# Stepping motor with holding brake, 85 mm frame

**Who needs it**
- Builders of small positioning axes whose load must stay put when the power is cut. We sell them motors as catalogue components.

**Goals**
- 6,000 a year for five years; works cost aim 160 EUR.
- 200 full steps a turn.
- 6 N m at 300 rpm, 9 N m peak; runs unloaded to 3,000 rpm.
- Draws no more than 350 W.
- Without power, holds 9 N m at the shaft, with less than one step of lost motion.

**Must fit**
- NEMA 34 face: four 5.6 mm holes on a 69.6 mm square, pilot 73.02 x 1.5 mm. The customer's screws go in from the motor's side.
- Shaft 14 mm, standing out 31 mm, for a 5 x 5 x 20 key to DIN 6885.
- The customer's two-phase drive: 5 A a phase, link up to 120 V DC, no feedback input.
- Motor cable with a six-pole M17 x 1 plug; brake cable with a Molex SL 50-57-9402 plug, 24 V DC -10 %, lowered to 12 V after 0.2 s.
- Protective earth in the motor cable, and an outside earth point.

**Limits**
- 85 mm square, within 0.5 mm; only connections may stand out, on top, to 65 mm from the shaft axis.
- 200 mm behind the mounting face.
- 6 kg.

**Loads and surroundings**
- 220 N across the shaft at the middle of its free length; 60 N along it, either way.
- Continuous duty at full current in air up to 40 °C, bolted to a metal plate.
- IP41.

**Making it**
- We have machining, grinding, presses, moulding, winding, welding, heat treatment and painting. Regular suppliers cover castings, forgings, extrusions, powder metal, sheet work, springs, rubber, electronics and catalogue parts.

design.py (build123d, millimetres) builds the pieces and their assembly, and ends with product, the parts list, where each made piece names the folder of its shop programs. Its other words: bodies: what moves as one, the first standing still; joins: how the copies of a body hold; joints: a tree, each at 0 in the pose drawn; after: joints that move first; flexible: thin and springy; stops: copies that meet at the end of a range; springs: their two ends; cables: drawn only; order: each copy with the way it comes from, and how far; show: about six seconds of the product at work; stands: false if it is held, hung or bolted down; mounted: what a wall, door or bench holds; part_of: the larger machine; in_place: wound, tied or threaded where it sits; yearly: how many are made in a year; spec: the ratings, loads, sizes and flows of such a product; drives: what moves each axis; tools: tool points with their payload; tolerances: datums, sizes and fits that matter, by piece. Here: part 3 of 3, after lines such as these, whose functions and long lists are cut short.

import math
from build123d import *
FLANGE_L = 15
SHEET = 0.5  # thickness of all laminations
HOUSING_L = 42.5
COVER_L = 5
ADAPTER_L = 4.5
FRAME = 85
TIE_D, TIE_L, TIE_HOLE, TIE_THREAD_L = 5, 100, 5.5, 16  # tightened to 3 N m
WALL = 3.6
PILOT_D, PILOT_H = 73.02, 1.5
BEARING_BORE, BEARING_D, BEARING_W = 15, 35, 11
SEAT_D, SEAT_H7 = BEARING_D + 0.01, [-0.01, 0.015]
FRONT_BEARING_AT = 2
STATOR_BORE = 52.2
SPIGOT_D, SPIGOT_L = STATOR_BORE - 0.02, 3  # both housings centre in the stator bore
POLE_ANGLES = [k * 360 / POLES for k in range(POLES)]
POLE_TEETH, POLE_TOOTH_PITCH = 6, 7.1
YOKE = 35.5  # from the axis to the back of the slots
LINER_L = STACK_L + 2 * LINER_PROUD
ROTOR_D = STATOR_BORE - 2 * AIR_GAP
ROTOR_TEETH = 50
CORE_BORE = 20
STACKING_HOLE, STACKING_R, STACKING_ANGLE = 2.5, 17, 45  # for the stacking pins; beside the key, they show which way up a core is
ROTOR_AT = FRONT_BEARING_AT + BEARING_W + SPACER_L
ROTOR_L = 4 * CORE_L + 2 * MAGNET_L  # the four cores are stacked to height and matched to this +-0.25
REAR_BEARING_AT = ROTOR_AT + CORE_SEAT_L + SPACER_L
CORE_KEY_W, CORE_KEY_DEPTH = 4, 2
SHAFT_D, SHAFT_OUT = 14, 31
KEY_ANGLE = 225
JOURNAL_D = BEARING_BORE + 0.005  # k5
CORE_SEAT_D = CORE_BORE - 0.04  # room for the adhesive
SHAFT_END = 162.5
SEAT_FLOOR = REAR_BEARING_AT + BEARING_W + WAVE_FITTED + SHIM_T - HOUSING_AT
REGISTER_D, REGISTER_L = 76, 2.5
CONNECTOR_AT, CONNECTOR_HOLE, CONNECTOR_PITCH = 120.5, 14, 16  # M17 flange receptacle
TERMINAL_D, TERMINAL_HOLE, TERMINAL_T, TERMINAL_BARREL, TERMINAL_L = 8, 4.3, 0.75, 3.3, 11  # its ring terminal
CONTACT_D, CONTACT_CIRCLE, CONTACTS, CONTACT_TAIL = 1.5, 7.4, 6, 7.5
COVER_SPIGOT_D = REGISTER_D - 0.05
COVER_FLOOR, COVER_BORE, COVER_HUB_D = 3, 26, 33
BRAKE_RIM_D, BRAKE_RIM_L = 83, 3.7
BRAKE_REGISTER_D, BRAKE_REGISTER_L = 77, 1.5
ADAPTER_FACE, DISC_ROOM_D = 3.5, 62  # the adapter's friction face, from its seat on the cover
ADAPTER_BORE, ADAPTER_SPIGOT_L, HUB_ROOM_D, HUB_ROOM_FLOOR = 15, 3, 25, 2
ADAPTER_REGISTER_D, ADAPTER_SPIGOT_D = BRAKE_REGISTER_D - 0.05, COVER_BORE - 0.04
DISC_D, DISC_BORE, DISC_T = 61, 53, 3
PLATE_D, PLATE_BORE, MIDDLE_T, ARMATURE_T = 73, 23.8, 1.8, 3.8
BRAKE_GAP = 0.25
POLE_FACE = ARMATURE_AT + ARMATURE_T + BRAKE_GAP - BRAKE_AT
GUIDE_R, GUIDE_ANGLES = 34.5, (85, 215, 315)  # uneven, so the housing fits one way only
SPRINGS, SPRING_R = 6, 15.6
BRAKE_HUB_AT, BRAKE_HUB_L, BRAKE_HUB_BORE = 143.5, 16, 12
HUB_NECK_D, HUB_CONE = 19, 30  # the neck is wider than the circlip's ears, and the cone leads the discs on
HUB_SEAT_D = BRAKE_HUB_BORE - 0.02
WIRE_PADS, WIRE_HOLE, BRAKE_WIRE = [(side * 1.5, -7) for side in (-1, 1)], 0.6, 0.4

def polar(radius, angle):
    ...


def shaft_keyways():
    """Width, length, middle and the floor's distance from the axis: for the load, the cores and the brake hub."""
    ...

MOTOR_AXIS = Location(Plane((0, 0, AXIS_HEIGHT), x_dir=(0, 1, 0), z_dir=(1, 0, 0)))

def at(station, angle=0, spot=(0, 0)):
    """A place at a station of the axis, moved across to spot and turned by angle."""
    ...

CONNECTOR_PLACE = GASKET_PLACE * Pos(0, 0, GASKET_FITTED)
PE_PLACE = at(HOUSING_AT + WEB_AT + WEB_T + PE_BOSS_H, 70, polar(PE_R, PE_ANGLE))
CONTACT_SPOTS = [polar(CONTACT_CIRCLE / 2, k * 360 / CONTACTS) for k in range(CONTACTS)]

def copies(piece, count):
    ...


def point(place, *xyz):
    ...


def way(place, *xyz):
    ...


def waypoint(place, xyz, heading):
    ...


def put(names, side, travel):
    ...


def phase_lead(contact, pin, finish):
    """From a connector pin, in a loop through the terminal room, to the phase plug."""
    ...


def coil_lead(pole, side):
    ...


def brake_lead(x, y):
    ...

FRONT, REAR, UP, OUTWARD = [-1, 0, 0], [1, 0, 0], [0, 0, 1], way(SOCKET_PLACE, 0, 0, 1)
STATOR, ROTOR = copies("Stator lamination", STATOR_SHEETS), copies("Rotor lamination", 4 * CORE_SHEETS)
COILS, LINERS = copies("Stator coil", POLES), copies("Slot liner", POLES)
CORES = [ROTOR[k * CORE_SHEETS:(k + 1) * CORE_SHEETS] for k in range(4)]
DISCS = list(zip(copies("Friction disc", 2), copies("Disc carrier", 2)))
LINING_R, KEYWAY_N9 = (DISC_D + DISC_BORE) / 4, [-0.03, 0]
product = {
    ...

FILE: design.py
    # Phases A and B: two current-regulated bridges in the outside drive, on its fused link of up to 120 V DC, 5 A each. Four connector pins (14 A), 0.75 mm2 leads,
    #   phase plug (8.5 A) and junction board reach four coils in series for each phase, 0.9 ohm. A has the blue and red leads, B the brown and black.
    # Protective earth: the fourth pin, by a green and yellow lead to a screw of its own in the rear housing; the second pin is spare.
    # Brake: 24 V, 1.2 A from the drive's fused brake output, which drops to 12 V after 0.2 s and then holds the armature with 7 W. The pins of the brake socket (3 A)
    #   plug into the coil board, which carries the suppressor diode and both ends of the coil.
    # Heat: with 5 A in both phases and the brake open, 68 W bring the frame to 92 C on a mounting plate in air of 40 C, the winding to 110 C and the phase plug to 115 C.
    #   Iron loss comes on top: about 14 W at 300 rpm, which takes the phase plug past its 125 C.
    # The machine's stop circuit cuts both supplies, and the springs close the brake. There is no encoder, sensor or fan.
    "cables": [
        *[phase_lead(contact, pin, finish) for contact, pin, finish in ((4, 0, "red plastic"), (2, 1, "brown plastic"), (5, 2, "black plastic"), (0, 3, "blue plastic"))],
        {"d": 1.8, "finish": "green plastic", "through": [waypoint(CONNECTOR_PLACE, (*CONTACT_SPOTS[3], -CONTACT_TAIL), (0, 0, -1)),
                                                          waypoint(MOTOR_AXIS, (-14, 24, CONNECTOR_AT - 1), (-1, 0, -0.1)),
                                                          waypoint(PE_PLACE, (TERMINAL_L, 0, TERMINAL_BARREL / 2), (-1, 0, 0))]},
        *[coil_lead(pole, side) for pole in POLE_ANGLES for side in (-1, 1)],
        *[brake_lead(*pad) for pad in WIRE_PADS],
    ],
    "order": [
        {"group": "stator", "steps": [
            {"put": [STATOR[0]]}, *[put(sheet, REAR, 2) for sheet in STATOR[1:]],
            put(LINERS, REAR, LINER_L + 2), put("Front coil former-1", FRONT, 12), put("Rear coil former-1", REAR, 12),
            {"put": COILS, "in_place": "wound"}, put("Junction board-1", REAR, 10), put("Phase header-1", REAR, 10)]},
        *[{"group": f"core {k + 1}", "steps": [{"put": [core[0]]}, *[put(sheet, REAR, 2) for sheet in core[1:]]]} for k, core in enumerate(CORES)],
        # The rotor is bonded, ground and washed with its magnets still dead, so it takes up no swarf.
        # Before its bearings go on, both rings are magnetised at once, to 2400 kA/m, with one of two opposed coils round each pair of cores.
        {"group": "rotor", "steps": [
            {"put": ["Shaft-1"]}, put("Rotor spacer-1", FRONT, 55),
            *[put(part, REAR, SHAFT_END - ROTOR_AT + 2) for part in ("@core 1", "Rotor magnet-1", "@core 2", "@core 3", "Rotor magnet-2", "@core 4")],
            put("Rotor spacer-2", REAR, 77), put(["Bearing inner ring-2", "Bearing outer ring-2"], REAR, 72)]},
        {"group": "front end", "steps": [
            {"put": ["Front flange-1"]}, put(["Bearing inner ring-1", "Bearing outer ring-1"], REAR, 18), put("Bore circlip-1", REAR, 8),
            put("@rotor", REAR, 52), put("Shaft circlip-1", FRONT, 36)]},
        {"group": "connector", "steps": [{"put": ["Connector shell-1", "Connector insert-1", *copies("Connector pin", CONTACTS)]}]},
        *[{"group": f"disc {k + 1}", "steps": [{"put": [carrier]}, put(lining, REAR, 4)]} for k, (lining, carrier) in enumerate(DISCS)],
        {"group": "coil board", "steps": [{"put": ["Coil board-1"]}, put(["Coil socket-1", "Suppressor diode-1"], OUTWARD, 6)]},
        {"group": "bobbin", "steps": [{"put": ["Brake bobbin-1"]}, {"put": ["Brake coil-1"], "in_place": "wound"}, put("@coil board", OUTWARD, 6)]},
        {"group": "socket", "steps": [{"put": copies("Brake contact", 2)}, put("Brake socket-1", OUTWARD, 12)]},
        {"group": "magnet body", "steps": [
            {"put": ["Brake housing-1"]}, put("@bobbin", FRONT, 30), put("@socket", OUTWARD, 12), put("Socket screw, thread lock-1", OUTWARD, 15),
            {"put": ["Potting-1"], "in_place": "poured"}]},
        {"group": "adapter", "steps": [{"put": ["Brake adapter-1"]}, put(copies("Guide pin", 3), REAR, 8)]},
        # The rear housing lies seat up, so the seat centres shim and wave washer. A square nest lines up housing, stack and flange by their flats.
        {"put": ["Rear housing-1"]},
        put("Shim ring-1", FRONT, 22),
        put("Wave washer-1", FRONT, 22),
        put("@stator", FRONT, 30),
        put("@front end", FRONT, 160),  # against the magnets' pull, a press holds both ends of the shaft in guide sleeves; the lower one comes up through the housing
        put(copies("Tie screw, thread lock", 4), FRONT, TIE_L + 6),
        put("Connector gasket-1", UP, 5),
        put("@connector", UP, 12),
        put(copies("Connector screw, thread lock", 4), UP, 24),
        put("Phase plug-1", REAR, 30),  # the harness comes tested; its plug and ring terminal pass the connector's hole ahead of it
        put("Earth ring terminal-1", REAR, 22), put("Spring washer-2", REAR, 22), put("Earth screw-2", REAR, 28),
        put("Earth plate-1", UP, 20), put("Spring washer-1", UP, 20), put("Earth screw-1", UP, 24),
        put("Rear cover-1", REAR, 32),
        put(copies("Cover screw, thread lock", 4), REAR, 16),
        put("@adapter", REAR, 28),
        put(copies("Adapter screw, thread lock", 4), REAR, 28),
        put("Hub key-1", way(at(0, KEY_ANGLE), 1, 0, 0), 6),
        put("Brake hub-1", REAR, 22),
        put("Hub circlip-1", REAR, 6),
        # The motor stands shaft down, and the brake is stacked on it loose and in view; only the screws load the springs.
        put("@disc 1", REAR, 22), put("Middle plate-1", REAR, 20), put("@disc 2", REAR, 18), put("Brake armature-1", REAR, 14),
        put(copies("Brake spring", SPRINGS), REAR, 10),
        put("@magnet body", REAR, 30),
        put(copies("Brake screw, thread lock", 3), REAR, 40),
        put("Rear cap-1", REAR, 14),
        put("Label-1", UP, 10),
        put("Hot surface sign-1", UP, 10),
    ],
    "show": [
        {"move": {"brake release": BRAKE_GAP}, "seconds": 0.4},
        {"move": {"shaft": 90}, "seconds": 0.8}, {"move": {"shaft": 180}, "seconds": 0.8},
        {"move": {"shaft": 900}, "seconds": 2}, {"move": {"shaft": 0}, "seconds": 1.8},
        {"move": {"brake release": 0}, "seconds": 0.4},
    ],
    "tolerances": {
        "Front flange": {"general": "ISO 2768-mK", "datums": [[FRAME / 2 - WALL / 2, 0, FLANGE_L], [SPIGOT_D / 2, 0, FLANGE_L + SPIGOT_L / 2]], "features": [
            {"at": [SEAT_D / 2, 0, FRONT_BEARING_AT + BEARING_W / 2], "size": SEAT_H7, "position": 0.02, "ra": 0.8},
            {"at": [SPIGOT_D / 2, 0, FLANGE_L + SPIGOT_L / 2], "size": "js7"},
            {"at": [PILOT_D / 2, 0, -PILOT_H / 2], "size": "h8", "position": 0.05}]},
        "Rear housing": {"general": "ISO 2768-mK", "datums": [[FRAME / 2 - WALL / 2, 0, 0], [SPIGOT_D / 2, 0, -SPIGOT_L / 2]], "features": [
            {"at": [SEAT_D / 2, 0, SEAT_FLOOR - BEARING_W / 2], "size": SEAT_H7, "position": 0.02, "ra": 0.8},
            {"at": [SPIGOT_D / 2, 0, -SPIGOT_L / 2], "size": "js7"},
            {"at": [*polar(REGISTER_D / 2, 45), HOUSING_L - REGISTER_L / 2], "size": "H8", "position": 0.05}]},
        # These two diameters make the air gap. The stack is honed, and the rotor is ground between the shaft's centres, true to its journals.
        "Stator lamination": {"general": "ISO 2768-mK", "datums": [[YOKE + 2, 0, 0]], "features": [{"at": [*polar(STATOR_BORE / 2, POLE_TOOTH_PITCH / 2), SHEET / 2], "size": "H6", "ra": 0.8}]},
        "Rotor lamination": {"general": "ISO 2768-mK", "datums": [[-STACKING_R, 0, 0], [-CORE_BORE / 2, 0, SHEET / 2]], "features": [
            {"at": [*polar(ROTOR_D / 2, -90 / ROTOR_TEETH), SHEET / 2], "size": "h6", "position": 0.02, "ra": 0.8}, {"at": [-CORE_BORE / 2, 0, SHEET / 2], "size": "H10"}]},
        "Shaft": {"general": "ISO 2768-mK", "datums": [[-JOURNAL_D / 2, 0, FRONT_BEARING_AT + BEARING_W / 2], [-JOURNAL_D / 2, 0, REAR_BEARING_AT + BEARING_W / 2]], "features": [
            *[{"at": [-JOURNAL_D / 2, 0, station + BEARING_W / 2], "size": "js5", "ra": 0.4} for station in (FRONT_BEARING_AT, REAR_BEARING_AT)],
            *[{"at": [-d / 2, 0, z], "size": "h6", "position": 0.02, "ra": 0.8} for d, z in ((SHAFT_D, -SHAFT_OUT / 2), (CORE_SEAT_D, ROTOR_AT + ROTOR_L / 2), (HUB_SEAT_D, BRAKE_HUB_AT + BRAKE_HUB_L / 2))],
            # the keyways for the load and the hub are N9, stated at their round ends; the cores' tabs slide between the flanks of the third
            *[{"at": [floor + 0.5, 0, middle + length / 2], "size": KEYWAY_N9} for _, length, middle, floor in shaft_keyways()[::2]],
            *[{"at": [(CORE_BORE - CORE_KEY_DEPTH) / 2, side * CORE_KEY_W / 2, ROTOR_AT + ROTOR_L / 2], "place": 0.02} for side in (-1, 1)]]},
        "Rear cover": {"general": "ISO 2768-mK", "datums": [[FRAME / 2 - WALL / 2, 0, 0], [COVER_SPIGOT_D / 2, 0, -REGISTER_L / 2]], "features": [
            {"at": [COVER_SPIGOT_D / 2, 0, -REGISTER_L / 2], "size": "h8"}, {"at": [COVER_BORE / 2, 0, COVER_L / 2], "size": "H8", "position": 0.05}]},
        "Brake hub": {"general": "ISO 2768-mK", "datums": [[-HUB_NECK_D / 2 + 1, 0, 0]], "features": [{"at": [-BRAKE_HUB_BORE / 2, 0, BRAKE_HUB_L / 2], "size": "H7"}]},
        # The friction face, the pole face and the thicknesses between them set the brake's gap, to 0.04 either way in a lot.
        "Brake adapter": {"general": "ISO 2768-mK", "datums": [[(BRAKE_RIM_D + BRAKE_REGISTER_D) / 4, 0, ADAPTER_L], [ADAPTER_REGISTER_D / 2, 0, ADAPTER_L + BRAKE_REGISTER_L / 2]], "features": [
            {"at": [LINING_R, 0, ADAPTER_FACE], "place": 0.02, "ra": 1.6}, {"at": [ADAPTER_REGISTER_D / 2, 0, ADAPTER_L + BRAKE_REGISTER_L / 2], "size": "h8"},
            {"at": [ADAPTER_SPIGOT_D / 2, 0, -ADAPTER_SPIGOT_L / 2], "size": "h8", "position": 0.05},
            *[{"at": [*polar(GUIDE_R, a), ADAPTER_L / 2], "size": "H7", "position": 0.04} for a in GUIDE_ANGLES]]},
        "Brake housing": {"general": "ISO 2768-mK", "datums": [[(BRAKE_RIM_D + BRAKE_REGISTER_D) / 4, 0, 0], [BRAKE_REGISTER_D / 2, 0, BRAKE_REGISTER_L / 2]], "features": [
            {"at": [GUIDE_R, 0, POLE_FACE], "place": 0.02}, {"at": [BRAKE_REGISTER_D / 2, 0, BRAKE_REGISTER_L / 2], "size": "H8"}]},
        **{piece: {"general": "ISO 2768-mK", "datums": [[LINING_R, 0, 0]], "features": [{"at": [LINING_R, 0, height], "place": place}]}
           for piece, height, place in (("Brake armature", ARMATURE_T, 0.01), ("Middle plate", MIDDLE_T, 0.01), ("Friction disc", DISC_T, 0.02))},
    },
    "stands": False, "mounted": ["Front flange-1"], "part_of": "positioning axis of a machine",
    "spec": {
        "size": [211, 85, 101],
        "grams": 5200,
        "volts": 120, "watts": 350, "ip": 41, "rpm": 3000,
        "mates": [["Front flange-1", "NEMA 34"]],
        "loads": [{"on": "Shaft-1", "newtons": 220, "way": [0, 0, -1], "at": point(MOTOR_AXIS, 0, 0, -SHAFT_OUT / 2)},
                  {"on": "Shaft-1", "newtons": 60, "way": REAR, "at": point(MOTOR_AXIS, 0, 0, -SHAFT_OUT)}, {"joint": "shaft", "newton_metres": 9}],
    },
}
